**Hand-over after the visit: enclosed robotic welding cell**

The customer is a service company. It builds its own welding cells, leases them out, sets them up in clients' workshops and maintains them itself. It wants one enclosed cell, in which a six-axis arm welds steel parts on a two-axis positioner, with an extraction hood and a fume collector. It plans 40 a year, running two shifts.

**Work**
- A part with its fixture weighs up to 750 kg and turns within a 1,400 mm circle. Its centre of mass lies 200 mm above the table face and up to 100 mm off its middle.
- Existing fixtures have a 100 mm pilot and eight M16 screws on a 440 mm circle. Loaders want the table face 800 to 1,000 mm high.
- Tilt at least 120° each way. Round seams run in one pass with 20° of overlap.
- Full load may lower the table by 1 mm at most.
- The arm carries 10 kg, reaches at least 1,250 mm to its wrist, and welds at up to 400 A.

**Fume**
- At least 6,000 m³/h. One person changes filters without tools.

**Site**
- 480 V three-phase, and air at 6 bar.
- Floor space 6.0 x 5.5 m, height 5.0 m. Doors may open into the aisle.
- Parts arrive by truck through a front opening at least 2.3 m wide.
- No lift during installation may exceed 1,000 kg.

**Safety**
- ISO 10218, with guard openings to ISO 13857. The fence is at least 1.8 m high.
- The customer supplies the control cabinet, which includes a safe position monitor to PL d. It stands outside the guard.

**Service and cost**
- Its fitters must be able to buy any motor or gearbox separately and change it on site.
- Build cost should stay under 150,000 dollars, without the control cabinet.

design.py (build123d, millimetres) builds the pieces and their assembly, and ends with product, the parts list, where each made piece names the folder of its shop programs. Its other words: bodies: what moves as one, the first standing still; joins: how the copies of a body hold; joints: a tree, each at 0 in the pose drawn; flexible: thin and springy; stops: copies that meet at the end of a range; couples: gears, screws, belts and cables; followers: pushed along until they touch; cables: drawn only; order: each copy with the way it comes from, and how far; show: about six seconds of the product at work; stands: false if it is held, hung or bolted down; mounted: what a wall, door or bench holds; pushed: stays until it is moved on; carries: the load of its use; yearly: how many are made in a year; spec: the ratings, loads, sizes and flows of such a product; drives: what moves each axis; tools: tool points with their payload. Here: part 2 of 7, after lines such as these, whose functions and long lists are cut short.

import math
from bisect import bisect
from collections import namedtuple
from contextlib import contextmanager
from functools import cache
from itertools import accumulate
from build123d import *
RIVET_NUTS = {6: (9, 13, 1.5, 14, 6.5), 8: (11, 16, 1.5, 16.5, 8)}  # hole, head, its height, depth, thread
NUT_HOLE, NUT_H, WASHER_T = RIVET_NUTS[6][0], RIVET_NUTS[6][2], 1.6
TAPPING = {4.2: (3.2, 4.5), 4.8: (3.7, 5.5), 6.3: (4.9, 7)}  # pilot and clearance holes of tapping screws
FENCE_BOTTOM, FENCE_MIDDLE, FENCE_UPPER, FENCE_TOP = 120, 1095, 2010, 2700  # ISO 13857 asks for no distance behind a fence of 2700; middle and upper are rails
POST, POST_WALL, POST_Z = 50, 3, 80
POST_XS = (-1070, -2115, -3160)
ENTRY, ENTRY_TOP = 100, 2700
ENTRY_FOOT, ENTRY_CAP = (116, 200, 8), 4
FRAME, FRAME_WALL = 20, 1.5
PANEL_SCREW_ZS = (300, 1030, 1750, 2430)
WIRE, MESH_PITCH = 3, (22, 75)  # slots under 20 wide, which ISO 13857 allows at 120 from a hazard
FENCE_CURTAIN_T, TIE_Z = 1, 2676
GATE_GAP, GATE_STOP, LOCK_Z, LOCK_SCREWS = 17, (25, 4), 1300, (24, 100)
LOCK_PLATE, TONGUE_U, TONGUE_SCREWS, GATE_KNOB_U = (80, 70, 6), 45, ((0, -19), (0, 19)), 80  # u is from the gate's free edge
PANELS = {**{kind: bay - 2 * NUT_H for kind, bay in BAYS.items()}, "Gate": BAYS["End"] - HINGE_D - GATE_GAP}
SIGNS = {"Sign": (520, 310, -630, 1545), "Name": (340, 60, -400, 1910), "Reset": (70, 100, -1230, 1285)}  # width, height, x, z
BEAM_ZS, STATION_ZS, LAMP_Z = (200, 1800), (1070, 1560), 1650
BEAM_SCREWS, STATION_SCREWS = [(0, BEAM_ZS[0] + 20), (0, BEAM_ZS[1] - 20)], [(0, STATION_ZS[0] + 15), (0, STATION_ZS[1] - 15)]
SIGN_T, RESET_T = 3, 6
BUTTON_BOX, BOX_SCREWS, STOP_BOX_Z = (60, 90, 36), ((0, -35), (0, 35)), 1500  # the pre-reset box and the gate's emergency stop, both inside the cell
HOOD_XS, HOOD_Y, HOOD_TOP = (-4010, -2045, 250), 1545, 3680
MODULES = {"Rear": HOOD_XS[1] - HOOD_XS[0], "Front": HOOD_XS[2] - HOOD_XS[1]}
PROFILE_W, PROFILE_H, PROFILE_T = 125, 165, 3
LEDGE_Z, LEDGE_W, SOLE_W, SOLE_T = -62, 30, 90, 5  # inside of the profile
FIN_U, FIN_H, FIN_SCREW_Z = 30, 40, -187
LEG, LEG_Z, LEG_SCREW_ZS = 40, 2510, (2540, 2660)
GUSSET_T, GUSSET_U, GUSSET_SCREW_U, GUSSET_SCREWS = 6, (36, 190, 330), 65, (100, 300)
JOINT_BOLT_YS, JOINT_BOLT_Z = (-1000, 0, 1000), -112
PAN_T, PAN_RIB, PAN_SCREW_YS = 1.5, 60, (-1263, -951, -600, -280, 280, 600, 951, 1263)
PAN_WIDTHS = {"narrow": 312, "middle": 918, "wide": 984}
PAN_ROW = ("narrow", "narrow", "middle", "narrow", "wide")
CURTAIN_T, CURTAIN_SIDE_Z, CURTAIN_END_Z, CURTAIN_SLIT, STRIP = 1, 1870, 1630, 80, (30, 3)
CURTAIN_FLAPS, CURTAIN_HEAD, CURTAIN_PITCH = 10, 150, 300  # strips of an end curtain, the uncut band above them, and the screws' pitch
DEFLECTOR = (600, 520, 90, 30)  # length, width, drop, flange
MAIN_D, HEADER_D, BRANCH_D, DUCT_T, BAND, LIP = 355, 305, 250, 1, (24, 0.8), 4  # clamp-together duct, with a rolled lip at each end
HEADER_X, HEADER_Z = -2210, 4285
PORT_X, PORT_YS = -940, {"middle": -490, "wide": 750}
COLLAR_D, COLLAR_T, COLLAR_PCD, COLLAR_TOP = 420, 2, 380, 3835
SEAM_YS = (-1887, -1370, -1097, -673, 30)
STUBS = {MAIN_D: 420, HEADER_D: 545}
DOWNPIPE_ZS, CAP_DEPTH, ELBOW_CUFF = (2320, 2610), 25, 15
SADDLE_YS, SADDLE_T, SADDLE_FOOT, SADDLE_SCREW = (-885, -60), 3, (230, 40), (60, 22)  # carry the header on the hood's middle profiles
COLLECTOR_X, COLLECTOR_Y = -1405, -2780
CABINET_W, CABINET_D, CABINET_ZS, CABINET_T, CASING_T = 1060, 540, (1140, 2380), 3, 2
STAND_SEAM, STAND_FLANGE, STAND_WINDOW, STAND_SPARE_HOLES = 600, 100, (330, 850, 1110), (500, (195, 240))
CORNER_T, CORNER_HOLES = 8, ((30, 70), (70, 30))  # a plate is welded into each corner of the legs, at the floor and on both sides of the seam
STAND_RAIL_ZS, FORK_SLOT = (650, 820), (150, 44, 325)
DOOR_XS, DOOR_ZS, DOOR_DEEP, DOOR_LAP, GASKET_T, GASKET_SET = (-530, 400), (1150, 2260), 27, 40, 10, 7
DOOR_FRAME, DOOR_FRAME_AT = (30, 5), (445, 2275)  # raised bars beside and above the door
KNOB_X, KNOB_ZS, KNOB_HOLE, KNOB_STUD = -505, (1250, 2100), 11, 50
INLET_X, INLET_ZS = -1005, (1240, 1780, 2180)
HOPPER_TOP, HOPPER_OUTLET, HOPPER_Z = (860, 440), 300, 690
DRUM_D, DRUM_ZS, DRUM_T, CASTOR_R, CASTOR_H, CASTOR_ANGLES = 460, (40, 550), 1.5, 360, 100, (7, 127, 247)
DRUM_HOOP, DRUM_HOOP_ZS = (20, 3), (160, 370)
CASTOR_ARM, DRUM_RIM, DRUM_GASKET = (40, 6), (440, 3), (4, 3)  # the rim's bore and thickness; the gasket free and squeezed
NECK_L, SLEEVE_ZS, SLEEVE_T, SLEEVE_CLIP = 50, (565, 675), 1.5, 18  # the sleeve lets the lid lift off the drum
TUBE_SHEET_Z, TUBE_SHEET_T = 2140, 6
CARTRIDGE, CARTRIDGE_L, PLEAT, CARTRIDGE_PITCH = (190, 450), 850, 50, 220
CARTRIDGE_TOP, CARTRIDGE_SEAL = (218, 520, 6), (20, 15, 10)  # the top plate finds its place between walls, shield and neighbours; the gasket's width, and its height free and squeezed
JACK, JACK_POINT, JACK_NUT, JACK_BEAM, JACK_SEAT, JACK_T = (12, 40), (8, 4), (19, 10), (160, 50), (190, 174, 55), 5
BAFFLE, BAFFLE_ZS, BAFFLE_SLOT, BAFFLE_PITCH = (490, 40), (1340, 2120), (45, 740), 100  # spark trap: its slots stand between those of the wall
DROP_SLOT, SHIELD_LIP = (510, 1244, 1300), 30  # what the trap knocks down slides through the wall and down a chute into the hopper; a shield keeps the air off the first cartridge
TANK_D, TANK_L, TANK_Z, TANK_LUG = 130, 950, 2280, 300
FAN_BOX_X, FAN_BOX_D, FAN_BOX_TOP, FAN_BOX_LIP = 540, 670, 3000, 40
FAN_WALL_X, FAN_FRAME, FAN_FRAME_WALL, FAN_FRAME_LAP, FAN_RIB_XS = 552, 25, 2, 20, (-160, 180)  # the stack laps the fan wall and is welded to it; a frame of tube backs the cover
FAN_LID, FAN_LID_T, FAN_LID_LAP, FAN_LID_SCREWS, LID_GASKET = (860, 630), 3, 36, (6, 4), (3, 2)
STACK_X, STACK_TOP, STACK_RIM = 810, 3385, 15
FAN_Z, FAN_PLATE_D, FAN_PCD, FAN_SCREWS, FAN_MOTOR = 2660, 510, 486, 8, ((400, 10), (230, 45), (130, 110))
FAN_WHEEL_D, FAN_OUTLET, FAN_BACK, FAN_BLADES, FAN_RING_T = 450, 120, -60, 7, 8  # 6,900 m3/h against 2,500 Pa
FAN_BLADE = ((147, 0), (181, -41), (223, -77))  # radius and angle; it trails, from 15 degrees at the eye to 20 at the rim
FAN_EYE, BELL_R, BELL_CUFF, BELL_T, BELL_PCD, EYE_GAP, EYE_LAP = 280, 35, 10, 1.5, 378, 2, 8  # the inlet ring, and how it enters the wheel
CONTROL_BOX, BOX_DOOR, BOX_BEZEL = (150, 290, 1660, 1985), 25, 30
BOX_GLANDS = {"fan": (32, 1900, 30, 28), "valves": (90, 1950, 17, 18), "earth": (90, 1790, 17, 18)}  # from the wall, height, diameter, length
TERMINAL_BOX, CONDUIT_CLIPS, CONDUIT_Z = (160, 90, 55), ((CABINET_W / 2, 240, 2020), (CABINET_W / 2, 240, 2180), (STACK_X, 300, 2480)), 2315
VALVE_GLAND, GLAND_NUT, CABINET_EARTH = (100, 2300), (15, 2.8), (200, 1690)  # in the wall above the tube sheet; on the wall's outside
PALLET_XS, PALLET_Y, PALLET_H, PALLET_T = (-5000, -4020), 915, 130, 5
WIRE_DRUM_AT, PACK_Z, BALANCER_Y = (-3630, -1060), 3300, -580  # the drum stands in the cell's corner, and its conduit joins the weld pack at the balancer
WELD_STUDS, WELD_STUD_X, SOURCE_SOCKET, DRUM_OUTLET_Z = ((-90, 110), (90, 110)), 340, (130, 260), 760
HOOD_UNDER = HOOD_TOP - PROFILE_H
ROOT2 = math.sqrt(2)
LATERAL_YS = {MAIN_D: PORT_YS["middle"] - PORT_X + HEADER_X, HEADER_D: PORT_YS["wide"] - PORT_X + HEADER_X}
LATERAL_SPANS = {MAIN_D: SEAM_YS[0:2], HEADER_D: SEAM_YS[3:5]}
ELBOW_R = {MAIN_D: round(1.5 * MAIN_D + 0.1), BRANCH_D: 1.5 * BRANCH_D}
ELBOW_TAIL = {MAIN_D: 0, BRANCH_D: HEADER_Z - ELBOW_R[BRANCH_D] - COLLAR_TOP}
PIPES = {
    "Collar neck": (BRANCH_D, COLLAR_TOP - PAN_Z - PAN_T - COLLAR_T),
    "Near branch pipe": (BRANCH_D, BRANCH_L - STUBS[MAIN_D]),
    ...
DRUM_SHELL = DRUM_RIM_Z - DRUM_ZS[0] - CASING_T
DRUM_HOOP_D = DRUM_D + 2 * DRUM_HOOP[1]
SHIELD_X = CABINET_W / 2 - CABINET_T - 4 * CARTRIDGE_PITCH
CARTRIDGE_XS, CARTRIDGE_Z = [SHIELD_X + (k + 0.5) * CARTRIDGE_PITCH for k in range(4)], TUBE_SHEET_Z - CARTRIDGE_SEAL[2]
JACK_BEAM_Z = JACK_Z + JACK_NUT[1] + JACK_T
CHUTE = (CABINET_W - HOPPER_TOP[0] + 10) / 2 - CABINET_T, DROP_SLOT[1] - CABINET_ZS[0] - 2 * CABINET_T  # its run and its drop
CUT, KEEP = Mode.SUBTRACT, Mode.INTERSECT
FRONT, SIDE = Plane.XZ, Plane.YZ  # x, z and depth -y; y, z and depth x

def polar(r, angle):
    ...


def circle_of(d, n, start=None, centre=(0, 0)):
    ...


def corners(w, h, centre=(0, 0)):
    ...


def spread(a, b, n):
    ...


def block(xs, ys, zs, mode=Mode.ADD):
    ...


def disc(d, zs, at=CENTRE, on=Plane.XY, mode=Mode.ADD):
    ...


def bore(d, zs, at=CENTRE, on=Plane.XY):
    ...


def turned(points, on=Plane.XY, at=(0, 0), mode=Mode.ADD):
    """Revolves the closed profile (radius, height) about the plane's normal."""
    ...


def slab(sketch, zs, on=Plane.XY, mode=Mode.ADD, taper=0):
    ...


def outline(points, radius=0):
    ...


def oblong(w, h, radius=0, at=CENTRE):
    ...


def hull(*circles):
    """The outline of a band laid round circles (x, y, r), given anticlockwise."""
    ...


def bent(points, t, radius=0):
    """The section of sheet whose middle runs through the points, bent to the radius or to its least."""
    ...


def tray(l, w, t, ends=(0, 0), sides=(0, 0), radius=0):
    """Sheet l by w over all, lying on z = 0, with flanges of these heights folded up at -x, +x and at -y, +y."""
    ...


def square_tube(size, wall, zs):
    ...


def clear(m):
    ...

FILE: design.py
def make_entry_post(near):
    """Its inner face looks toward +y on the near side."""
    inward = -ENTRY if near else ENTRY
    with BuildPart() as p:
        square_tube(ENTRY, POST_WALL, (ENTRY_FOOT[2], ENTRY_TOP - ENTRY_CAP))
        bore(NUT_HOLE, (0, -ENTRY), [(0, z) for z in PANEL_SCREW_ZS], SIDE)
        bore(clear(6), (0, inward), [(0, z) for z in LEG_SCREW_ZS], FRONT)
        bore(NUT_HOLE, (0, inward), BEAM_SCREWS, FRONT)
        if near:
            bore(NUT_HOLE, (0, ENTRY), [*STATION_SCREWS, (0, LAMP_Z)], SIDE)
    return p.part


def make_entry_foot():
    with BuildPart() as p:
        slab(oblong(*ENTRY_FOOT[:2], 10), (0, ENTRY_FOOT[2]))
        bore(13.5, (0, ENTRY_FOOT[2]), corners(ENTRY_FOOT[0] - 50, ENTRY_FOOT[1] - 46))  # M12 floor anchors
        bore(14, (0, ENTRY_FOOT[2]))  # vent
    return p.part


def make_entry_cap():
    with BuildPart() as p:
        slab(oblong(ENTRY, ENTRY, 1.5 * POST_WALL), (0, ENTRY_CAP))
        slab(oblong(LEG + 2, 2 * (LEG + POST_WALL + NUT_H + 1), 2, [(0, ENTRY / 2)]), (0, ENTRY_CAP), mode=CUT)
    return p.part


def make_stile(kind="Panel"):
    with BuildPart() as p:
        square_tube(FRAME, FRAME_WALL, (FENCE_BOTTOM, FENCE_TOP))
        if kind == "Panel":  # the screws' heads pass the wall at +x, and bear on the wall that lies against the post
            bore(clear(6), (-FRAME, 0), [(0, z) for z in PANEL_SCREW_ZS], SIDE)
            bore(12, (0, FRAME), [(0, z) for z in PANEL_SCREW_ZS], SIDE)
    return p.part


def make_rail(kind):
    with BuildPart() as p:
        square_tube(FRAME, FRAME_WALL, (FRAME - PANELS[kind] / 2, PANELS[kind] / 2 - FRAME))
    return p.part


def mesh_wires(kind):
    half, low, high = (PANELS[kind] - FRAME) / 2, FENCE_BOTTOM + FRAME / 2, FENCE_TOP - FRAME / 2
    return spread(-half, half, round(2 * half / MESH_PITCH[0]) + 1), spread(low, high, round((high - low) / MESH_PITCH[1]) + 1)


def make_mesh(kind):  # round wires drawn square and in one plane
    xs, zs = mesh_wires(kind)
    frame = lambda x0, x1, z0, z1, grow: Wire.make_polygon([(x0 - grow, z0 - grow), (x1 + grow, z0 - grow), (x1 + grow, z1 + grow), (x0 - grow, z1 + grow)])
    gaps = [frame(x0, x1, z0, z1, -WIRE / 2) for x0, x1 in zip(xs, xs[1:]) for z0, z1 in zip(zs, zs[1:])]
    with BuildPart() as p:
        slab(Face(frame(xs[0], xs[-1], zs[0], zs[-1], WIRE / 2), gaps), (0, -WIRE), FRONT)
        if kind == "Gate":  # cut out behind the lock's plate
            block((xs[0] + WIRE, xs[4] - WIRE), (0, WIRE), (LOCK_Z - LOCK_PLATE[1] / 2 + WIRE, LOCK_Z + LOCK_PLATE[1] / 2 - WIRE), CUT)
    return p.part


def tie_xs(kind):
    """The ties pass through the middle of a slot."""
    xs = mesh_wires(kind)[0]
    return [(xs[k] + xs[k + 1]) / 2 for k in (2, len(xs) // 2, -4)]


def make_fence_curtain(kind, reset=False):  # flame-retardant coated cloth
    edge = -PANELS[kind] / 2
    with BuildPart() as p:
        block((edge + (12 if kind == "Gate" else 2), -edge - 2), (0, FENCE_CURTAIN_T), (FENCE_BOTTOM, FENCE_TOP))
        if kind == "Gate":  # round the lock's tongue
            slab(oblong(LOCK_PLATE[0] - 16, LOCK_PLATE[1] - 6, 5, [(edge + FRAME + LOCK_PLATE[0] / 2, LOCK_Z)]), (-2, 2), FRONT, CUT)
        if reset:  # round the pre-reset box
            slab(oblong(BUTTON_BOX[0] + 2, BUTTON_BOX[1] + 2, 7, [(SIGNS["Reset"][2] - sum(POST_XS[:2]) / 2, SIGNS["Reset"][3])]), (-2, 2), FRONT, CUT)
        bore(6, (-2, 2), [(x, z) for x in tie_xs(kind) for z in (TIE_Z, FENCE_BOTTOM + FENCE_TOP - TIE_Z)], FRONT)  # eyelets
    return p.part


def make_curtain_tie():
    w, h, y = FRAME + WIRE + FENCE_CURTAIN_T, FENCE_TOP - TIE_Z - 0.6, (WIRE + FENCE_CURTAIN_T) / 2
    with BuildPart() as p:
        slab(oblong(w + 2.4, h + 2.4, 1.2, [(y, FENCE_TOP - h / 2)]), (-2.4, 2.4), SIDE)
        slab(oblong(w, h, 0, [(y, FENCE_TOP - h / 2)]), (-2.4, 2.4), SIDE, CUT)
        block((-4, 4), (-FRAME / 2 - 6, -FRAME / 2 - 1), (FENCE_TOP - 13, FENCE_TOP - 6))
    return p.part


def make_sign_plate(kind):
    with BuildPart() as p:
        slab(oblong(*SIGNS[kind][:2], 6), (0, RESET_T if kind == "Reset" else SIGN_T), FRONT)
        if kind == "Reset":
            bore(6, (0, RESET_T), BOX_SCREWS, FRONT)
    return p.part


def make_light_curtain():
    with BuildPart() as p:
        slab(oblong(30, 32, 4, [(0, 16)]), BEAM_ZS)
        block((-8, 8), (31, 32), (BEAM_ZS[0] + 45, BEAM_ZS[1] - 45), CUT)  # window
        bore(clear(6), (0, -32), BEAM_SCREWS, FRONT)
        bore(14, (-5, -32), BEAM_SCREWS, FRONT)
    return p.part


def make_button_station():
    with BuildPart() as p:
        slab(oblong(60, STATION_ZS[1] - STATION_ZS[0], 6, [(0, sum(STATION_ZS) / 2)]), (0, 40), SIDE)
        disc(26, (40, 50), [(0, z) for z in spread(STATION_ZS[0] + 60, STATION_ZS[1] - 150, 5)], SIDE)
        bore(clear(6), (0, 40), STATION_SCREWS, SIDE)
        bore(14, (5, 40), STATION_SCREWS, SIDE)
    return p.part


def make_stop_button():
    with BuildPart() as p:
        turned([(0, 0), (14, 0), (14, 14), (20, 16), (20, 24), (14, 30), (0, 31)])
    return p.part


def make_signal_lamp():
    with BuildPart() as p:
        turned([(0, -16), (3, -16), (3, 0), (18, 0), (18, 12), (12, 22), (0, 25)])
    return p.part


def make_button_box(reset):
    width, high, deep = BUTTON_BOX
    with BuildPart() as p:
        slab(oblong(width, high, 6), (0, deep), FRONT)
        if reset:
            disc(24, (deep, deep + 8), on=FRONT)
        bore(clear(6), (0, deep), BOX_SCREWS, FRONT)
        bore(14, (5, deep), BOX_SCREWS, FRONT)
    return p.part


def make_gate_lock():  # reaches behind the gate; its bolt, which holds the tongue, is not drawn
    x = POST / 2 + GATE_GAP + TONGUE_U
    with BuildPart() as p:
        block((-POST / 2, x + 18), (0, 36), (-70, 70))
        block((x - 5, x + 5), (0, 28), (-12, 12), CUT)
        disc(30, (-36, -48), [(x - 35, 0)], FRONT)  # escape release
        bore(clear(6), (0, -36), corners(*LOCK_SCREWS), FRONT)
        bore(14, (-5, -36), corners(*LOCK_SCREWS), FRONT)
    return p.part


def make_gate_tongue():
    with BuildPart() as p:
        slab(oblong(24, 54, 4), (0, -4), FRONT)
        slab(outline([(4, -8), (37, -8), (40, -5), (40, 5), (37, 8), (4, 8)]), (-2, 2), SIDE)
        bore(7, (-2, 2), [(31, 0)], SIDE)
        bore(clear(6), (0, -4), TONGUE_SCREWS, FRONT)
    return p.part


def make_lock_plate():  # x is from the gate's free edge
    w, h, t = LOCK_PLATE
    with BuildPart() as p:
        block((FRAME, FRAME + w), (-t, 0), (-h / 2, h / 2))
        bore(6, (0, t), [(TONGUE_U, z) for _, z in TONGUE_SCREWS], FRONT)
        bore(clear(8), (0, t), [(GATE_KNOB_U, 0)], FRONT)
    return p.part


def make_gate_stop():  # takes the gate over its whole height, and covers the gap
    with BuildPart() as p:
        block((FENCE_BOTTOM, FENCE_TOP), (0, GATE_STOP[0]), (0, GATE_STOP[1]))
    return p.part


def make_gate_knob():  # DIN 319
    with BuildPart() as p:
        with Locations((0, 0, 13.2)):
            Sphere(16)
        split(bisect_by=Plane.XY)
        bore(8, (0, 14))
    return p.part


# ======== Hood. A profile lies along x, with its outer face on y = 0 and its top on z = 0


def profile_outline():
    w, h, t = PROFILE_W, PROFILE_H, PROFILE_T
    return [(0, 0), (w, 0), (w, LEDGE_Z), (w + LEDGE_W, LEDGE_Z), (w + LEDGE_W, LEDGE_Z - t), (w - t, LEDGE_Z - t), (w - t, -t), (t, -t),
            (t, SOLE_T - h), (SOLE_W, SOLE_T - h), (SOLE_W, -h), (FIN_U + t, -h), (FIN_U + t, -h - FIN_H), (FIN_U, -h - FIN_H), (FIN_U, -h), (0, -h)]


def profile_length(kind):
    return MODULES.get(kind, 2 * HOOD_Y)


def curtain_screw_xs(kind):
    reach = (profile_length(kind) - CURTAIN_PITCH) / 2
    return spread(-reach, reach, round(profile_length(kind) / CURTAIN_PITCH))


def gusset_screw_xs(kind):
    return [way * (profile_length(kind) / 2 - u) for way in (-1, 1) for u in GUSSET_SCREWS]


def make_hood_profile(kind):
    half, deep = profile_length(kind) / 2, PROFILE_W + LEDGE_W + 1
    with BuildPart() as p:
        slab(outline(profile_outline()), (-half, half), SIDE)
        slab(outline([(-half - 1, -1), (half + 1, -1), (half - deep, deep), (deep - half, deep)]), (-PROFILE_H - FIN_H, 0), mode=KEEP)  # mitres
        bore(TAPPING[6.3][0], (-PROFILE_H, SOLE_T - PROFILE_H), [(x, GUSSET_SCREW_U) for x in gusset_screw_xs(kind)])
        if kind == "Joint":
            bore(clear(8), (0, -PROFILE_T), [(x, JOINT_BOLT_Z) for x in JOINT_BOLT_YS], FRONT)
            bore(TAPPING[6.3][0], (0, -PROFILE_T), [(way * (y + SADDLE_SCREW[1]), SADDLE_SCREW[0]) for y in SADDLE_YS for way in (-1, 1)])  # it fits either way round
        else:
            bore(TAPPING[4.8][0], (-FIN_U, -FIN_U - PROFILE_T), [(x, FIN_SCREW_Z) for x in curtain_screw_xs(kind)], FRONT)
        if kind not in MODULES:
            bore(TAPPING[4.8][0], (LEDGE_Z, LEDGE_Z - PROFILE_T), [(x, PROFILE_W + LEDGE_W / 2) for x in PAN_SCREW_YS])
    return p.part


def gusset_holes():
    return [q for u in GUSSET_SCREWS for q in ((u, GUSSET_SCREW_U), (GUSSET_SCREW_U, u))]


def make_hood_gusset():  # the origin is the frame's outer corner
    a, b, c = GUSSET_U
    with BuildPart() as p:
        slab(outline([(a, a), (c, a), (c, b), (b, c), (a, c)], 6), (0, GUSSET_T))
        bore(TAPPING[6.3][1], (0, GUSSET_T), gusset_holes())
    return p.part


def make_hood_leg():
    with BuildPart() as p:
        square_tube(LEG, POST_WALL, (LEG_Z, HOOD_UNDER - GUSSET_T))
        bore(NUT_HOLE, (0, LEG), [(0, z) for z in LEG_SCREW_ZS], FRONT)
    return p.part


def pan_places():
    """The kind and the middle y of each pan in a module."""
    edges = list(accumulate((PAN_WIDTHS[k] for k in PAN_ROW), initial=-sum(PAN_WIDTHS[k] for k in PAN_ROW) / 2))
    return [(kind, (a + b) / 2) for kind, a, b in zip(PAN_ROW, edges, edges[1:])]


def pan_holes(module, kind):
    y = next(y for k, y in pan_places() if k == kind)
    x = MODULES[module] / 2 - PROFILE_W - LEDGE_W / 2
    return [(way * x, 0 if kind == "narrow" else v - y) for way in (-1, 1) for v in PAN_SCREW_YS if abs(v - y) < PAN_WIDTHS[kind] / 2]


def deflector_holes(centre=(0, 0)):
    return corners(DEFLECTOR[0] - 100, DEFLECTOR[1] + DEFLECTOR[3], centre)


def make_roof_pan(module, kind):
    with BuildPart() as p:
        tray(MODULES[module] - 2 * PROFILE_W - 4, PAN_WIDTHS[kind], PAN_T, sides=(PAN_RIB, PAN_RIB), radius=2 * PAN_T)
        bore(TAPPING[4.8][1] + 2, (0, PAN_T), pan_holes(module, kind))
        if module == "Front" and kind in PORT_YS:
            port = (PORT_X - (HOOD_XS[1] + HOOD_XS[2]) / 2, PORT_YS[kind] - next(y for k, y in pan_places() if k == kind))
            bore(BRANCH_D - 2 * DUCT_T, (0, PAN_T), [port])
            bore(TAPPING[4.8][0], (0, PAN_T), circle_of(COLLAR_PCD, 4, centre=port))
            bore(TAPPING[4.8][1], (0, PAN_T), deflector_holes(port))
        if (module, kind) == ("Rear", "middle"):  # for the balancer
            bore(clear(8), (0, PAN_T), [(WIRE_DRUM_AT[0] - (HOOD_XS[0] + HOOD_XS[1]) / 2, BALANCER_Y - dict(pan_places())[kind])])
    return p.part


def make_spark_deflector():  # hangs under a port, open at both ends
    length, width, drop, flange = DEFLECTOR
    half = [(width / 2 + flange, -PAN_T / 2), (width / 2, -PAN_T / 2), (width / 2, -drop)]
    with BuildPart() as p:
        slab(bent([(-y, z) for y, z in half] + half[::-1], PAN_T), (-length / 2, length / 2), SIDE)
        bore(TAPPING[4.8][0], (0, -PAN_T), deflector_holes())
    return p.part


def curtain_span(kind):
    half = profile_length(kind) / 2
    return (FIN_U - half, half) if kind in MODULES else (FIN_U + CURTAIN_SLIT - half, half - FIN_U)


def make_hood_curtain(kind, gate=False):  # soft tinted PVC
    with BuildPart() as p:
        block(curtain_span(kind), (-CURTAIN_T / 2, CURTAIN_T / 2), ((CURTAIN_SIDE_Z if kind in MODULES else CURTAIN_END_Z) - HOOD_TOP, -PROFILE_H - 2))
        if gate:  # cut back where the gate swings out
            middle = (HOOD_XS[0] + HOOD_XS[1]) / 2
            block((HOOD_XS[0] - middle, POST_XS[2] - middle), (-CURTAIN_T, CURTAIN_T), (-HOOD_TOP, FENCE_TOP + 50 - HOOD_TOP), CUT)
        if kind == "End":  # slit into strips, which part for the operator and the load; the knife's cuts are drawn 1 wide
            for x in spread(*curtain_span(kind), CURTAIN_FLAPS + 1)[1:-1]:
                block((x - 0.5, x + 0.5), (-CURTAIN_T, CURTAIN_T), (-HOOD_TOP, -PROFILE_H - CURTAIN_HEAD), CUT)
        bore(TAPPING[4.8][1], (-CURTAIN_T, CURTAIN_T), [(x, FIN_SCREW_Z) for x in curtain_screw_xs(kind)], FRONT)
    return p.part


def make_curtain_strip(kind):
    with BuildPart() as p:
        block((FIN_U - profile_length(kind) / 2, profile_length(kind) / 2 - FIN_U), (-STRIP[1], 0), (-STRIP[0] / 2, STRIP[0] / 2))
        bore(TAPPING[4.8][1], (0, STRIP[1]), [(x, 0) for x in curtain_screw_xs(kind)], FRONT)
    return p.part


# ======== Ducts, along z


def lip(d, z, way, on=Plane.XY):
    """The rolled lip of a duct's end at z, drawn square; the duct lies toward way."""
    turned([(d / 2 - DUCT_T, z), (d / 2 + LIP, z), (d / 2 + LIP, z + way * LIP), (d / 2 - DUCT_T, z + way * LIP)], on)


def make_pipe(name):  # a neck's lower end is plain, for welding
    d, length = PIPES[name]
    with BuildPart() as p:
        disc(d, (0, length))
        bore(d - 2 * DUCT_T, (0, length))
        lip(d, length, -1)
        if not name.endswith("neck"):
            lip(d, 0, 1)
    return p.part


def saddle(d, r, angle):
    """How far along a 45 degree branch its radius r meets a pipe of diameter d."""
    across, side = polar(r, angle)
    return ROOT2 * math.sqrt(d * d / 4 - side * side) - across


def stub_edge(d, angle):
    return max(saddle(d, BRANCH_D / 2 - t, angle) for t in (0, DUCT_T)) + 0.15


def lateral_window(d, angle):
    """A point of the opening in a lateral: radians round the pipe, and height."""
    across, side = polar(BRANCH_D / 2 - DUCT_T, angle)
    return math.asin(2 * side / d), (saddle(d, BRANCH_D / 2 - DUCT_T, angle) - across) / ROOT2


def lateral_ends(d):
    return [y - LATERAL_YS[d] for y in LATERAL_SPANS[d]]


def closed_curve(point):
    """Twelve splines through point(angle)."""
    way = lambda a: point(a + 0.01) - point(a - 0.01)
    return Wire([Edge.make_spline([point(a + k) for k in range(0, 31, 5)], [way(a), way(a + 30)]) for a in range(0, 360, 30)])


def make_lateral(d):  # the branch leaves the origin toward +x and +z
    def rim(r):
        return closed_curve(lambda a: Vector(*polar(r, math.degrees(lateral_window(d, a)[0])), lateral_window(d, a)[1]))

    with BuildPart() as p:
        disc(d, lateral_ends(d), on=Plane.XY.rotated((0, 0, 180)))
        bore(d - 2 * DUCT_T, lateral_ends(d), on=Plane.XY.rotated((0, 0, 180)))
        for z, way in zip(lateral_ends(d), (1, -1)):
            lip(d, z, way, Plane.XY.rotated((0, 0, 180)))
    return max(p.part.split(Shell.make_loft([rim(d / 2 - 4), rim(d / 2 + 4)], ruled=True), keep=Keep.ALL), key=lambda s: s.volume)


def make_stub(d):  # its fish mouth sits on a lateral of diameter d
    rims = [closed_curve(lambda a: Vector(*polar(r, a), stub_edge(d, a))) for r in (0.4 * BRANCH_D, 0.6 * BRANCH_D)]
    with BuildPart() as p:
        disc(BRANCH_D, (0, STUBS[d]))
        bore(BRANCH_D - 2 * DUCT_T, (0, STUBS[d]))
        lip(BRANCH_D, STUBS[d], -1)
    return max(p.part.split(Shell.make_loft(rims, ruled=True), keep=Keep.ALL), key=lambda s: s.center().Z)


def make_duct_elbow(d):  # rises from the origin and turns toward -x
    radius, start = ELBOW_R[d] - ELBOW_CUFF, ELBOW_TAIL[d] + ELBOW_CUFF
    cuff = Plane((-radius, 0, start + radius), (0, 0, 1), (-1, 0, 0))
    with BuildPart() as p:
        with BuildSketch(Plane.XY.offset(start)) as ring:
            Circle(d / 2)
            Circle(d / 2 - DUCT_T, mode=CUT)
        revolve(axis=Axis((-radius, 0, start), (0, -1, 0)), revolution_arc=90)
        slab(ring.sketch_local, (0, start))
        slab(ring.sketch_local, (0, ELBOW_CUFF), cuff)
        lip(d, 0, 1)
        lip(d, ELBOW_CUFF, -1, cuff)
    return p.part


def make_duct_reducer():
    length, big, small = SEAM_YS[2] - SEAM_YS[1], MAIN_D / 2, HEADER_D / 2
    wall = [(big, 0), (big, 20), (small, length - 120), (small, length)]
    with BuildPart() as p:
        turned(wall + [(r - DUCT_T, z) for r, z in wall[::-1]])
        lip(MAIN_D, 0, 1)
        lip(HEADER_D, length, -1)
    return p.part


def make_duct_cap():  # its closed face is on z = 0
    with BuildPart() as p:
        disc(HEADER_D, (0, CAP_DEPTH))
        fillet(p.edges().filter_by(GeomType.CIRCLE).sort_by(Axis.Z)[0], 5)
        offset(amount=-DUCT_T, openings=p.faces().sort_by(Axis.Z)[-1])
        lip(HEADER_D, CAP_DEPTH, -1)
    return p.part


def make_band(d):  # a formed strip that springs open at its latch, and closes over the two lips; its seal is not drawn
    width, t = BAND
    with BuildPart() as p:
        disc(d + 2 * t, (-width / 2, width / 2))
        disc(d + 2 * (LIP + t), (-LIP - t, LIP + t))
        block((d / 2 + LIP, d / 2 + 14), (-30, 30), (-LIP - t, LIP + t))  # over-centre latch
        bore(d, (-width / 2, width / 2))
        bore(d + 2 * LIP, (-LIP, LIP))
    return p.part


def saddle_holes():
    return [(way * SADDLE_SCREW[0], SADDLE_SCREW[1]) for way in (-1, 1)]


def make_duct_saddle():  # the origin is on the hood's top, between its modules
    (length, width), t, (x, z) = SADDLE_FOOT, SADDLE_T, (HEADER_X - HOOD_XS[1], HEADER_Z - HOOD_TOP)
    with BuildPart() as p:
        slab(bent([(0, z), (0, t / 2), (width, t / 2)], t), (-HEADER_D - length, length), SIDE)
        slab(outline([(-length / 2, -1), (length / 2, -1), (length / 2, width), (x + 130, z - 100), (x - 130, z - 100), (-length / 2, width)]), (-2 * width, width), FRONT, KEEP)
        bore(HEADER_D, (-t, t), [(x, z)], FRONT)
        bore(TAPPING[6.3][1], (0, t), saddle_holes())
    return p.part


def make_collar_flange():
    with BuildPart() as p:
        disc(COLLAR_D, (0, COLLAR_T))
        bore(BRANCH_D - 4 * DUCT_T, (0, COLLAR_T))
        bore(TAPPING[4.8][1], (0, COLLAR_T), circle_of(COLLAR_PCD, 4))
    return p.part


# ======== Collector. The door is toward -y, and z is the height above the floor


def make_stand_leg(upper):  # lies on its outer face, with its height along y, centred on 0
    high = CABINET_ZS[0] - STAND_SEAM if upper else STAND_SEAM
    with BuildPart() as p:
        tray(CABINET_D, high, CABINET_T, (STAND_FLANGE, STAND_FLANGE))
        if upper:
            width, low, top = STAND_WINDOW
            slab(oblong(width, top - low, 10, [(0, (low + top - high) / 2 - STAND_SEAM)]), (0, CABINET_T), mode=CUT)
        else:
            z, ys = STAND_SPARE_HOLES
            bore(clear(10), (0, CABINET_T), [(way * y, z - high / 2) for way in (-1, 1) for y in ys])
    return p.part


def make_corner_plate():  # the leg's inner corner is on the origin
    size, relief = STAND_FLANGE - CABINET_T, 2 * CABINET_T
    with BuildPart() as p:
        slab(outline([(relief, 0), (size, 0), (size, size), (0, size), (0, relief)]), (0, CORNER_T))
        bore(clear(10), (0, CORNER_T), CORNER_HOLES)  # for the seam's bolts, or M10 floor anchors
    return p.part


def make_stand_rail():
    with BuildPart() as p:
        tray(CABINET_W - 2 * STAND_FLANGE, STAND_RAIL_ZS[1] - STAND_RAIL_ZS[0], CABINET_T, sides=(30, 30))
        slab(oblong(*FORK_SLOT[:2], 8, [(-FORK_SLOT[2], 0), (FORK_SLOT[2], 0)]), (0, CABINET_T), mode=CUT)
    return p.part


def make_cabinet_floor():
    with BuildPart() as p:
        slab(oblong(CABINET_W, CABINET_D), (0, CABINET_T))
        slab(oblong(HOPPER_TOP[0] - 10, HOPPER_TOP[1] - 10, 5), (0, CABINET_T), mode=CUT)
    return p.part


def cabinet_walls(way):
    x, y, t = way * CABINET_W / 2, way * CABINET_D / 2, way * CABINET_T
    slab(bent([(-x, t / 2 - y), (x - t / 2, t / 2 - y), (x - t / 2, y - t)], CABINET_T), (CABINET_ZS[0] + CABINET_T, CABINET_ZS[1]))


def control_box_holes():
    return [(0, CONTROL_BOX[2] + 40), (0, CONTROL_BOX[3] - 40)]


def doorway(wider=0):
    low, top = DOOR_ZS[0] + DOOR_LAP, TUBE_SHEET_Z - 12
    return oblong(DOOR_XS[1] - DOOR_XS[0] - 2 * DOOR_LAP - 10 + 2 * wider, top - low + 2 * wider, 15 + wider, [(sum(DOOR_XS) / 2 + 5, (low + top) / 2)])


def make_cabinet_front():  # front and right wall
    with BuildPart() as p:
        cabinet_walls(1)
        slab(doorway(), (0, CABINET_D), FRONT, CUT)
        bore(RIVET_NUTS[8][0], (0, CABINET_D), [(KNOB_X, z) for z in KNOB_ZS], FRONT)
        bore(clear(6), (0, CABINET_W), control_box_holes(), SIDE)
        bore(12.3, (0, CABINET_W), [VALVE_GLAND], SIDE)
    return p.part


def baffle_slots(count, z=0):
    return oblong(*BAFFLE_SLOT, 10, [((k - (count - 1) / 2) * BAFFLE_PITCH, z) for k in range(count)])


def make_cabinet_back():  # back and left wall
    with BuildPart() as p:
        cabinet_walls(-1)
        slab(baffle_slots(5, sum(BAFFLE_ZS) / 2), (0, -CABINET_W), SIDE, CUT)  # dirty air comes in here
        width, low, top = DROP_SLOT
        slab(oblong(width, top - low, 5, [(0, (low + top) / 2)]), (0, -CABINET_W), SIDE, CUT)
        bore(clear(8), (0, -CABINET_D), [(-TANK_LUG, TANK_Z), (TANK_LUG, TANK_Z)], FRONT)
        bore(24, (0, -CABINET_D), [(0, TANK_Z)], FRONT)  # for the tank's air inlet
    return p.part


def make_inlet_baffle():  # lies on the face that meets the sparks, with its height along y; it is open below
    width, deep = BAFFLE
    with BuildPart() as p:
        tray(width, BAFFLE_ZS[1] - BAFFLE_ZS[0], CABINET_T, (deep, deep), (0, deep))
        slab(baffle_slots(4), (0, CABINET_T), mode=CUT)
    return p.part


def make_spark_chute():  # runs down along x
    length, half, relief = math.hypot(*CHUTE), CABINET_D / 2 - CABINET_T, CABINET_T + 1
    with BuildPart() as p:
        slab(outline([(0, relief - half), (relief, -half), (length, -half), (length, half), (relief, half), (0, half - relief)]), (0, CABINET_T))
    return p.part


def make_spark_shield():  # lies on the face that looks at the cartridges; its lips turn the sparks down, and its tab carries the jacks' beam
    high, half = TUBE_SHEET_Z - CARTRIDGE_Z + CARTRIDGE_L, JACK_BEAM[0] / 2 + 10
    with BuildPart() as p:
        tray(CARTRIDGE[1], high, CABINET_T, (SHIELD_LIP, SHIELD_LIP))
        block((-half, half), (-high / 2, high / 2 - TUBE_SHEET_Z + JACK_BEAM_Z - JACK_BEAM[1]), (0, CABINET_T))
    return p.part


def oval(inset=0, x=0):
    """A cartridge's section, less the inset all round."""
    width, length = CARTRIDGE
    return hull(*[(x, way * (length - width) / 2, width / 2 - inset) for way in (-1, 1)])


def make_tube_sheet():  # parts dirty from clean air
    with BuildPart() as p:
        slab(oblong(CABINET_W - 2 * CABINET_T, CABINET_D - 2 * CABINET_T, 4), (0, TUBE_SHEET_T))
        for x in CARTRIDGE_XS:
            slab(oval(PLEAT + 2, x), (0, TUBE_SHEET_T), mode=CUT)
    return p.part


def make_cartridge():  # air passes through its pack of pleats, which is drawn solid
    width, length, t = CARTRIDGE_TOP
    with BuildPart() as p:
        slab(oval(2), (-t, 10 - CARTRIDGE_L))
        slab(oval(), (-CARTRIDGE_L, 10 - CARTRIDGE_L))
        slab(oblong(width, length, 20), (-t, 0))
        slab(oval(PLEAT + 2), (0, 10 - CARTRIDGE_L), mode=CUT)
    return p.part


def make_cartridge_gasket():  # stands 10 back from the opening
    width, high, _ = CARTRIDGE_SEAL
    with BuildPart() as p:
        slab(oval(PLEAT - 8 - width), (0, high))
        slab(oval(PLEAT - 8), (0, high), mode=CUT)
    return p.part


def make_jack_beam():  # lies on its back
    (width, deep), length = JACK_BEAM, len(CARTRIDGE_XS) * CARTRIDGE_PITCH
    with BuildPart() as p:
        tray(length, width, JACK_T, sides=(deep, deep))
        bore(JACK[0] + 2, (0, JACK_T), [(x - SHIELD_X - length / 2, 0) for x in CARTRIDGE_XS])
    return p.part


def make_jack_seat():  # lies on its back; it straddles the beam, and the jack's point stands in its hole
    length, width, deep = JACK_SEAT
    with BuildPart() as p:
        tray(length, width, JACK_T, sides=(deep, deep))
        bore(JACK_POINT[0] + 0.5, (0, JACK_T))
    return p.part


def make_jack_knob():  # DIN 6336, with a thrust point to DIN 6332
    (m, length), (point, reach) = JACK, JACK_POINT
    with BuildPart() as p:
        slab(outline([polar(33 - 10 * (k % 2), 30 * k) for k in range(12)], 5), (21, 40))
        disc(20, (0, 21))
        disc(m, (0, -length))
        disc(point, (-length, -length - reach))
    return p.part

def make_pulse_tank():  # air tank with a valve and nozzle over each cartridge; y = 0 is the back wall
    y, middle = -TANK_D / 2 - 25, CABINET_T - CABINET_D / 2
    with BuildPart() as p:
        disc(TANK_D, (-TANK_L / 2, TANK_L / 2), [(y, 0)], SIDE)
        fillet(p.edges().filter_by(GeomType.CIRCLE), 25)
        disc(30, (0, -y), [(-TANK_LUG, 0), (TANK_LUG, 0)], FRONT)
        disc(34, (-y, -middle), [(x, 0) for x in CARTRIDGE_XS], FRONT)
        disc(70, (-25, 55), [(x, middle) for x in CARTRIDGE_XS])
        disc(26, (-90, -25), [(x, middle) for x in CARTRIDGE_XS])
        disc(40, (0, -y), on=FRONT)
        disc(21, (-20, 0), on=FRONT)  # G1/2 inlet for the site's air
        bore(12, (-20, -y), on=FRONT)
        bore(TANK_D - 8, (25 - TANK_L / 2, TANK_L / 2 - 25), [(y, 0)], SIDE)
        bore(8, (0, 18), [(-TANK_LUG, 0), (TANK_LUG, 0)], FRONT)
    return p.part


def hopper_slope(long):
    """Top width of a hopper plate, and how far it comes in and goes down."""
    return HOPPER_TOP[not long], (HOPPER_TOP[long] - HOPPER_OUTLET) / 2, CABINET_ZS[0] - HOPPER_Z


def make_hopper_plate(long):  # its inner face is z = 0, its upper edge y = 0
    top, run, drop = hopper_slope(long)
    slant = math.hypot(run, drop)
    with BuildPart() as p:
        slab(outline([(-top / 2, 0), (-HOPPER_OUTLET / 2, -slant), (HOPPER_OUTLET / 2, -slant), (top / 2, 0)]), (0, CABINET_T))
    return p.part


def make_hopper_outlet():
    with BuildPart() as p:
        slab(oblong(HOPPER_OUTLET, HOPPER_OUTLET), (0, CABINET_T))
        bore(BRANCH_D - 4 * DUCT_T, (0, CABINET_T))
    return p.part


def make_hopper_neck():  # the drum's lid has one too
    with BuildPart() as p:
        disc(BRANCH_D, (0, NECK_L))
        bore(BRANCH_D - 2 * DUCT_T, (0, NECK_L))
    return p.part


def make_drum_sleeve():  # stretched over both necks
    with BuildPart() as p:
        disc(BRANCH_D + 2 * SLEEVE_T, SLEEVE_ZS)
        bore(BRANCH_D - 1, SLEEVE_ZS)
    return p.part


def make_sleeve_clip():  # worm-drive hose clip
    d = BRANCH_D + 2 * SLEEVE_T
    with BuildPart() as p:
        disc(d + 1.6, (-6, 6))
        block((d / 2, d / 2 + 11), (-12, 12), (-6, 6))
        bore(d, (-6, 6))
    return p.part


def make_drum_lid():
    with BuildPart() as p:
        disc(DRUM_D + 2 * LIP, (0, CASING_T))
        bore(BRANCH_D - 4 * DUCT_T, (0, CASING_T))
    return p.part


def make_drum_rim():  # the band draws the lid down on it
    with BuildPart() as p:
        disc(DRUM_D + 2 * LIP, (0, DRUM_RIM[1]))
        bore(DRUM_RIM[0], (0, DRUM_RIM[1]))
    return p.part


def make_drum_gasket():  # self-adhesive, squeezed by 25%
    with BuildPart() as p:
        disc(DRUM_D, (0, DRUM_GASKET[0]))
        bore(DRUM_RIM[0], (0, DRUM_GASKET[0]))
    return p.part


def make_drum_shell():
    with BuildPart() as p:
        disc(DRUM_D, (0, DRUM_SHELL))
        bore(DRUM_D - 2 * DRUM_T, (0, DRUM_ZS[1]))
    return p.part


def make_drum_hoop():
    with BuildPart() as p:
        disc(DRUM_HOOP_D, (0, DRUM_HOOP[0]))
        bore(DRUM_D, (0, DRUM_HOOP[0]))
    return p.part


def make_drum_bottom():
    with BuildPart() as p:
        disc(DRUM_D, (0, CASING_T))
    return p.part


def make_castor_arm():  # three meet under the drum's middle
    (w, t), tip = CASTOR_ARM, CASTOR_ARM[0] / 2 / math.tan(math.radians(60))
    with BuildPart() as p:
        slab(bent([(0, DRUM_ZS[0] - t / 2), (DRUM_D / 2 + 2 * t, DRUM_ZS[0] - t / 2), (DRUM_D / 2 + 2 * t, CASTOR_H + t / 2), (CASTOR_R + 22, CASTOR_H + t / 2)], t), (-w / 2, w / 2), FRONT)
        for way in (-1, 1):
            slab(outline([(0, 0), (tip, way * w / 2), (0, way * w / 2)]), (0, DRUM_ZS[0]), mode=CUT)
        bore(clear(10), (CASTOR_H, CASTOR_H + t), [(CASTOR_R, 0)])
    return p.part


def make_castor():  # wheel and swivel are drawn fixed
    with BuildPart() as p:
        disc(75, (-12.5, 12.5), [(30, 37.5)], FRONT)
        slab(hull((30, 37.5, 9), (0, CASTOR_H - 26, 20)), (-17, 17), FRONT)
        disc(44, (CASTOR_H - 20, CASTOR_H))
        disc(10, (CASTOR_H, CASTOR_H + 25))
    return p.part


def inlet_outline(inset=0):
    return [(-CABINET_W / 2, INLET_ZS[2] - inset), (INLET_X + inset, INLET_ZS[2] - inset), (INLET_X + inset, INLET_ZS[1]), (-CABINET_W / 2 - 0.8 * inset, INLET_ZS[0] + 2.4 * inset)]


def make_inlet_cheek():
    with BuildPart() as p:
        slab(outline(inlet_outline()), (0, CABINET_T), FRONT)
    return p.part


def make_inlet_wrap():
    with BuildPart() as p:
        slab(bent(inlet_outline(CABINET_T / 2), CABINET_T), (3 * CABINET_T - CABINET_D / 2, CABINET_D / 2 - CABINET_T), FRONT)
        bore(MAIN_D - 4 * DUCT_T, (INLET_ZS[2] - CABINET_T, INLET_ZS[2]), [(HEADER_X - COLLECTOR_X, 0)])
    return p.part


DOOR_SIZE, DOOR_MIDDLE = (DOOR_XS[1] - DOOR_XS[0], DOOR_ZS[1] - DOOR_ZS[0]), (sum(DOOR_XS) / 2, sum(DOOR_ZS) / 2)
KNOBS = [(KNOB_X - DOOR_MIDDLE[0], DOOR_MIDDLE[1] - z) for z in KNOB_ZS]


def make_door():  # lies on its outer face, with its top toward -y
    with BuildPart() as p:
        tray(*DOOR_SIZE, CASING_T, (DOOR_DEEP - CASING_T,) * 2, (DOOR_DEEP - CASING_T,) * 2)
        bore(KNOB_HOLE, (0, CASING_T), KNOBS)
    return p.part


def make_door_liner():  # closes the door's back, and presses the gasket
    with BuildPart() as p:
        slab(oblong(*DOOR_SIZE, 3), (DOOR_DEEP - CASING_T, DOOR_DEEP))
        bore(KNOB_HOLE, (0, DOOR_DEEP), KNOBS)
    return p.part


def make_door_gasket():  # self-adhesive, squeezed by 30%; the knobs stand outside it
    with BuildPart() as p:
        slab(doorway(15), (0, GASKET_T))
        slab(doorway(), (0, GASKET_T), mode=CUT)
    return p.part


def make_door_frame(head):  # lies along x
    with BuildPart() as p:
        block((0, DOOR_FRAME_AT[0] + DOOR_FRAME[0] - DOOR_XS[0] - 10 if head else DOOR_FRAME_AT[1] - DOOR_ZS[0]), (0, DOOR_FRAME[0]), (0, DOOR_FRAME[1]))
    return p.part


def make_door_knob():  # DIN 6336
    with BuildPart() as p:
        slab(outline([polar(21 - 7 * (k % 2), 30 * k) for k in range(12)], 3), (13, 26))
        disc(14, (0, 13))
        disc(8, (0, -KNOB_STUD))
    return p.part


def make_fan_floor():
    with BuildPart() as p:
        block((-CABINET_W / 2, STACK_X), (-FAN_BOX_D / 2, FAN_BOX_D / 2), (0, CABINET_T))
        slab(oblong(CABINET_W - 80, CABINET_D - 40, 15), (0, CABINET_T), mode=CUT)
    return p.part


FAN_FLOOR_Z = CABINET_ZS[1] + CABINET_T
FAN_WALL = (FAN_BOX_D - 2 * CASING_T, FAN_BOX_TOP - CASING_T - FAN_FLOOR_Z)
FAN_SCREW_ZS, FAN_SCREW_YS = spread(FAN_FLOOR_Z + 60, FAN_BOX_TOP - 60, 5), (-200, 0, 200)
FAN_SCREW_XS = (15 - CABINET_W / 2, FAN_BOX_X - 15)
FAN_RAIL_XS, FAN_RAIL_Y = (FAN_BOX_LIP - CABINET_W / 2, FAN_WALL_X - FAN_BOX_LIP), (FAN_WALL[0] - FAN_FRAME) / 2
FAN_RAIL_ZS = (FAN_FLOOR_Z + FAN_FRAME / 2, FAN_BOX_TOP - 2 * CASING_T - FAN_FRAME / 2)
RAIL_SCREW_XS = spread(FAN_RAIL_XS[0] + 70, FAN_RAIL_XS[1] - 70, 6)


def make_fan_wall(eye):  # lies on its outer face, with its top toward +y
    middle, inset = FAN_FLOOR_Z + FAN_WALL[1] / 2, FAN_WALL_X - FAN_SCREW_XS[1] if eye else FAN_SCREW_XS[0] + CABINET_W / 2
    with BuildPart() as p:
        tray(*FAN_WALL, CASING_T, (FAN_BOX_LIP, FAN_BOX_LIP), (0, FAN_BOX_LIP))
        bore(TAPPING[4.8][0], (-FAN_BOX_D, FAN_BOX_D), [(z - middle, inset) for z in FAN_SCREW_ZS], SIDE)
        bore(TAPPING[4.8][0], (0, -FAN_BOX_D), [(y, inset) for y in FAN_SCREW_YS], FRONT)
        rail = FAN_RAIL_ZS[1] - middle  # it lies in a notch of each side lip, and laps the top one
        block((-FAN_BOX_D, FAN_BOX_D), (rail - FAN_FRAME / 2 - 0.5, rail + FAN_FRAME / 2), (FAN_BOX_LIP - FAN_FRAME_LAP, FAN_BOX_LIP), CUT)
        if eye:
            bore(FAN_EYE + 2 * BELL_R, (0, CASING_T), [(0, FAN_Z - middle)])
            bore(TAPPING[4.8][0], (0, CASING_T), circle_of(BELL_PCD, 4, centre=(0, FAN_Z - middle)))
    return p.part


def make_fan_rail(top):  # z is the collector's x
    with BuildPart() as p:
        square_tube(FAN_FRAME, FAN_FRAME_WALL, (FAN_RAIL_XS[0] - top * FAN_FRAME_LAP, FAN_RAIL_XS[1] + top * FAN_FRAME_LAP))
        if top:
            bore(TAPPING[4.8][0], (0, FAN_FRAME), [(0, x) for x in RAIL_SCREW_XS], SIDE)
    return p.part


def make_fan_rib():
    with BuildPart() as p:
        square_tube(FAN_FRAME, FAN_FRAME_WALL, (FAN_RAIL_ZS[0] + FAN_FRAME / 2, FAN_RAIL_ZS[1] - FAN_FRAME / 2))
    return p.part


FAN_LID_X = FAN_BOX_X - 40 - FAN_LID[0] / 2


def fan_lid_holes(x=0):
    xs, ys = (spread((FAN_LID_LAP - size) / 2, (size - FAN_LID_LAP) / 2, n) for size, n in zip(FAN_LID, FAN_LID_SCREWS))
    return [(x + u, v) for u in xs for v in (ys if u in (xs[0], xs[-1]) else (ys[0], ys[-1]))]


def fan_lid_opening(x=0):
    return oblong(*(size - 2 * FAN_LID_LAP for size in FAN_LID), 15, [(x, 0)])


def make_fan_lid():  # gives access to the pulse valves
    with BuildPart() as p:
        slab(oblong(*FAN_LID, 6), (0, FAN_LID_T))
        bore(TAPPING[4.8][1], (0, FAN_LID_T), fan_lid_holes())
    return p.part


def make_lid_gasket():  # squeezed by a third
    with BuildPart() as p:
        slab(oblong(*FAN_LID, 6), (0, LID_GASKET[0]))
        slab(fan_lid_opening(), (0, LID_GASKET[0]), mode=CUT)
        bore(TAPPING[4.8][1], (0, LID_GASKET[0]), fan_lid_holes())
    return p.part


def fan_side_holes():
    return [*((x, z) for x in FAN_SCREW_XS for z in FAN_SCREW_ZS), *((x, FAN_RAIL_ZS[1]) for x in RAIL_SCREW_XS)]


def make_fan_cover():  # the suction presses it on the frame, where it is bedded in sealant, which is not drawn
    y, z = (FAN_BOX_D - CASING_T) / 2, FAN_BOX_TOP - CASING_T / 2
    with BuildPart() as p:
        slab(bent([(-y, FAN_FLOOR_Z), (-y, z), (y, z), (y, FAN_FLOOR_Z)], CASING_T), (-CABINET_W / 2, FAN_BOX_X), SIDE)
        bore(TAPPING[4.8][1], (-FAN_BOX_D, FAN_BOX_D), fan_side_holes(), FRONT)
        bore(TAPPING[4.8][1], (FAN_BOX_TOP - CASING_T, FAN_BOX_TOP), [(x, y) for x in FAN_SCREW_XS for y in FAN_SCREW_YS])
        bore(TAPPING[4.8][0], (FAN_BOX_TOP - CASING_T, FAN_BOX_TOP), fan_lid_holes(FAN_LID_X))
        slab(fan_lid_opening(FAN_LID_X), (FAN_BOX_TOP - CASING_T, FAN_BOX_TOP), mode=CUT)
    return p.part


def make_stack():
    x, y = STACK_X - CASING_T / 2, (FAN_BOX_D - CASING_T) / 2
    with BuildPart() as p:
        slab(bent([(FAN_BOX_X, -y), (x, -y), (x, y), (FAN_BOX_X, y)], CASING_T), (FAN_FLOOR_Z, STACK_TOP))
        bore(FAN_WHEEL_D + 8, (FAN_BOX_X, STACK_X), [(0, FAN_Z)], SIDE)
        bore(clear(8), (FAN_BOX_X, STACK_X), circle_of(FAN_PCD, FAN_SCREWS, centre=(0, FAN_Z)), SIDE)
    return p.part


def make_fan_ring():  # stiffens the stack's wall and takes the fan's screws
    with BuildPart() as p:
        disc(FAN_PLATE_D + 10, (0, FAN_RING_T))
        bore(FAN_WHEEL_D + 8, (0, FAN_RING_T))
        bore(8, (0, FAN_RING_T), circle_of(FAN_PCD, FAN_SCREWS))
    return p.part


def make_stack_back():
    with BuildPart() as p:
        block((0, CASING_T), (-FAN_WALL[0] / 2, FAN_WALL[0] / 2), (FAN_BOX_TOP - CASING_T, STACK_TOP))
    return p.part


def make_stack_rim():
    with BuildPart() as p:
        slab(oblong(STACK_X - FAN_BOX_X, FAN_BOX_D, 2 * CASING_T), (0, CASING_T))
        slab(oblong(STACK_X - FAN_BOX_X - 2 * STACK_RIM, FAN_BOX_D - 2 * STACK_RIM, 5), (0, CASING_T), mode=CUT)
    return p.part


def make_fan_motor():  # its plate lies on the stack at z = 0
    (flange, thick), (wide, low), (narrow, high) = FAN_MOTOR
    (reach, width, top), (off, _, gland, length) = TERMINAL_BOX, BOX_GLANDS["fan"]
    with BuildPart() as p:
        turned([(0, high - 14), (narrow / 4, high - 14), (narrow / 4, high), (narrow / 2 - 6, high), (narrow / 2, high - 6), (narrow / 2, low), (wide / 2 - 6, low), (wide / 2, low - 6), (wide / 2, thick),
                (flange / 2, thick), (flange / 2, 4), (FAN_PLATE_D / 2, 4), (FAN_PLATE_D / 2, 0), (narrow / 2 + 15, 0), (narrow / 2 + 15, -90), (14.03, -90), (14.03, 20), (0, 20)])
        bore(clear(8), (0, 4), circle_of(FAN_PCD, FAN_SCREWS))
        slab(oblong(reach / 2, width, 6, [(0.75 * reach, 0)]), (thick, top))  # terminal box, with the conduit's fitting
        disc(gland, (reach, reach + length), [(0, off)], SIDE)
    return p.part


def make_inlet_ring():  # bell mouth; its flange lies on the fan wall at z = 0
    r = FAN_EYE / 2 + BELL_T / 2
    with BuildPart() as p:
        revolve(FRONT * bent([(BELL_PCD / 2 + 11, BELL_T / 2), (r, BELL_T / 2), (r, BELL_R + BELL_CUFF)], BELL_T, BELL_R - BELL_T), Axis.Z)
        bore(TAPPING[4.8][1], (0, BELL_T), circle_of(BELL_PCD, 4))
    return p.part


def make_fan_wheel():  # backward-curved, for turning anticlockwise about z
    t, rim, eye = 3, FAN_WHEEL_D / 2, FAN_EYE / 2 + BELL_T + EYE_GAP
    mouth, front = FAN_WALL_X - STACK_X + BELL_R + BELL_CUFF - EYE_LAP, FAN_BACK - t - FAN_OUTLET
    with BuildSketch(mode=Mode.PRIVATE) as blade:
        with BuildLine():
            faces = [ThreePointArc(*(polar(r + way * t / 2, angle) for r, angle in FAN_BLADE)) for way in (-1, 1)]
            for end in (0, 1):
                Line(faces[0] @ end, faces[1] @ end)
        make_face()
    with BuildPart() as p:
        for k in range(FAN_BLADES):
            slab(blade.sketch, (front - t / 2, FAN_BACK - t / 2), Plane.XY.rotated((0, 0, 360 * k / FAN_BLADES)))
        revolve(FRONT * bent([(eye + t / 2, mouth), (eye + t / 2, front - t / 2), (rim + t, front - t / 2)], t, 25), Axis.Z)  # shroud
        turned([(0, 20), (14, 20), (14, -94), (84, -94), (108, FAN_BACK), (rim + t, FAN_BACK), (rim + t, FAN_BACK - t), (110, FAN_BACK - t), (86, -94 - t), (0, -94 - t)])  # shaft and dished back plate
    return p.part


def make_control_box():  # x = 0 is the cabinet's wall
    deep, width, low, top = CONTROL_BOX
    section = lambda less, radius: oblong(width - 2 * less, top - low - 2 * less, radius, [(0, (low + top) / 2)])
    with BuildPart() as p:
        slab(section(0, 6), (0, deep), SIDE)
        slab(section(3, 3), (16, deep - 4), SIDE, CUT)
        slab(section(-1, 7) - section(1.5, 4.5), (deep - BOX_DOOR, deep - BOX_DOOR - 2), SIDE, CUT)  # the door's seam
        slab(section(BOX_BEZEL, 6), (deep - 2, deep), SIDE, CUT)
        block((0, 50), (-width / 2 - 4, width / 2 + 4), (top, top + 6))  # drip lip
        disc(30, (deep - 2, deep + 12), [(-70, top - 90), (0, top - 130), (70, top - 90), (-70, top - 200), (70, top - 200)], SIDE)
        disc(20, (width / 2, width / 2 + 6), [(deep - 2 * BOX_DOOR, top - 70)], FRONT)  # latch
        bore(6, (0, 13), control_box_holes(), SIDE)
        for x, z, d, length in BOX_GLANDS.values():
            disc(d, (-width / 2, -width / 2 - length), [(x, z)], FRONT)
        disc(36, (low, low - 20), [(deep / 2, 80)])  # mains inlet
    return p.part


# ======== Pallet and weld supply


def make_pallet():  # lies on its deck
    with BuildPart() as p:
        tray(PALLET_XS[1] - PALLET_XS[0], 2 * PALLET_Y, PALLET_T, (PALLET_H, PALLET_H), (PALLET_H, PALLET_H))
        slab(oblong(200, 60, 10, [(-350, 75), (350, 75)]), (-1000, 1000), SIDE, CUT)  # fork pockets
    return p.part


def make_power_source():
    with BuildPart() as p:
        slab(outline([(-315, 0), (315, 0), (315, 420), (250, 570), (-315, 570)], 15), (-180, 180), FRONT)
        slab(outline([(-311, 4), (311, 4), (311, 418), (247, 566), (-311, 566)], 12), (-176, 176), FRONT, CUT)
        disc(36, (315, WELD_STUD_X), WELD_STUDS, SIDE)
        disc(24, (315, WELD_STUD_X), [SOURCE_SOCKET], SIDE)  # robot interface and safe enable
        disc(30, (-335, -315), [(-90, 450), (90, 120)], SIDE)  # inlets for the mains and the shielding gas
    return p.part


def make_wire_drum():  # drawn empty; the wire is used up, and not counted in the mass
    with BuildPart() as p:
        turned([(0, 0), (255, 0), (255, 600), (25, DRUM_OUTLET_Z), (3, DRUM_OUTLET_Z), (3, 755), (23, 755), (250, 597), (250, 5), (0, 5)])
    return p.part
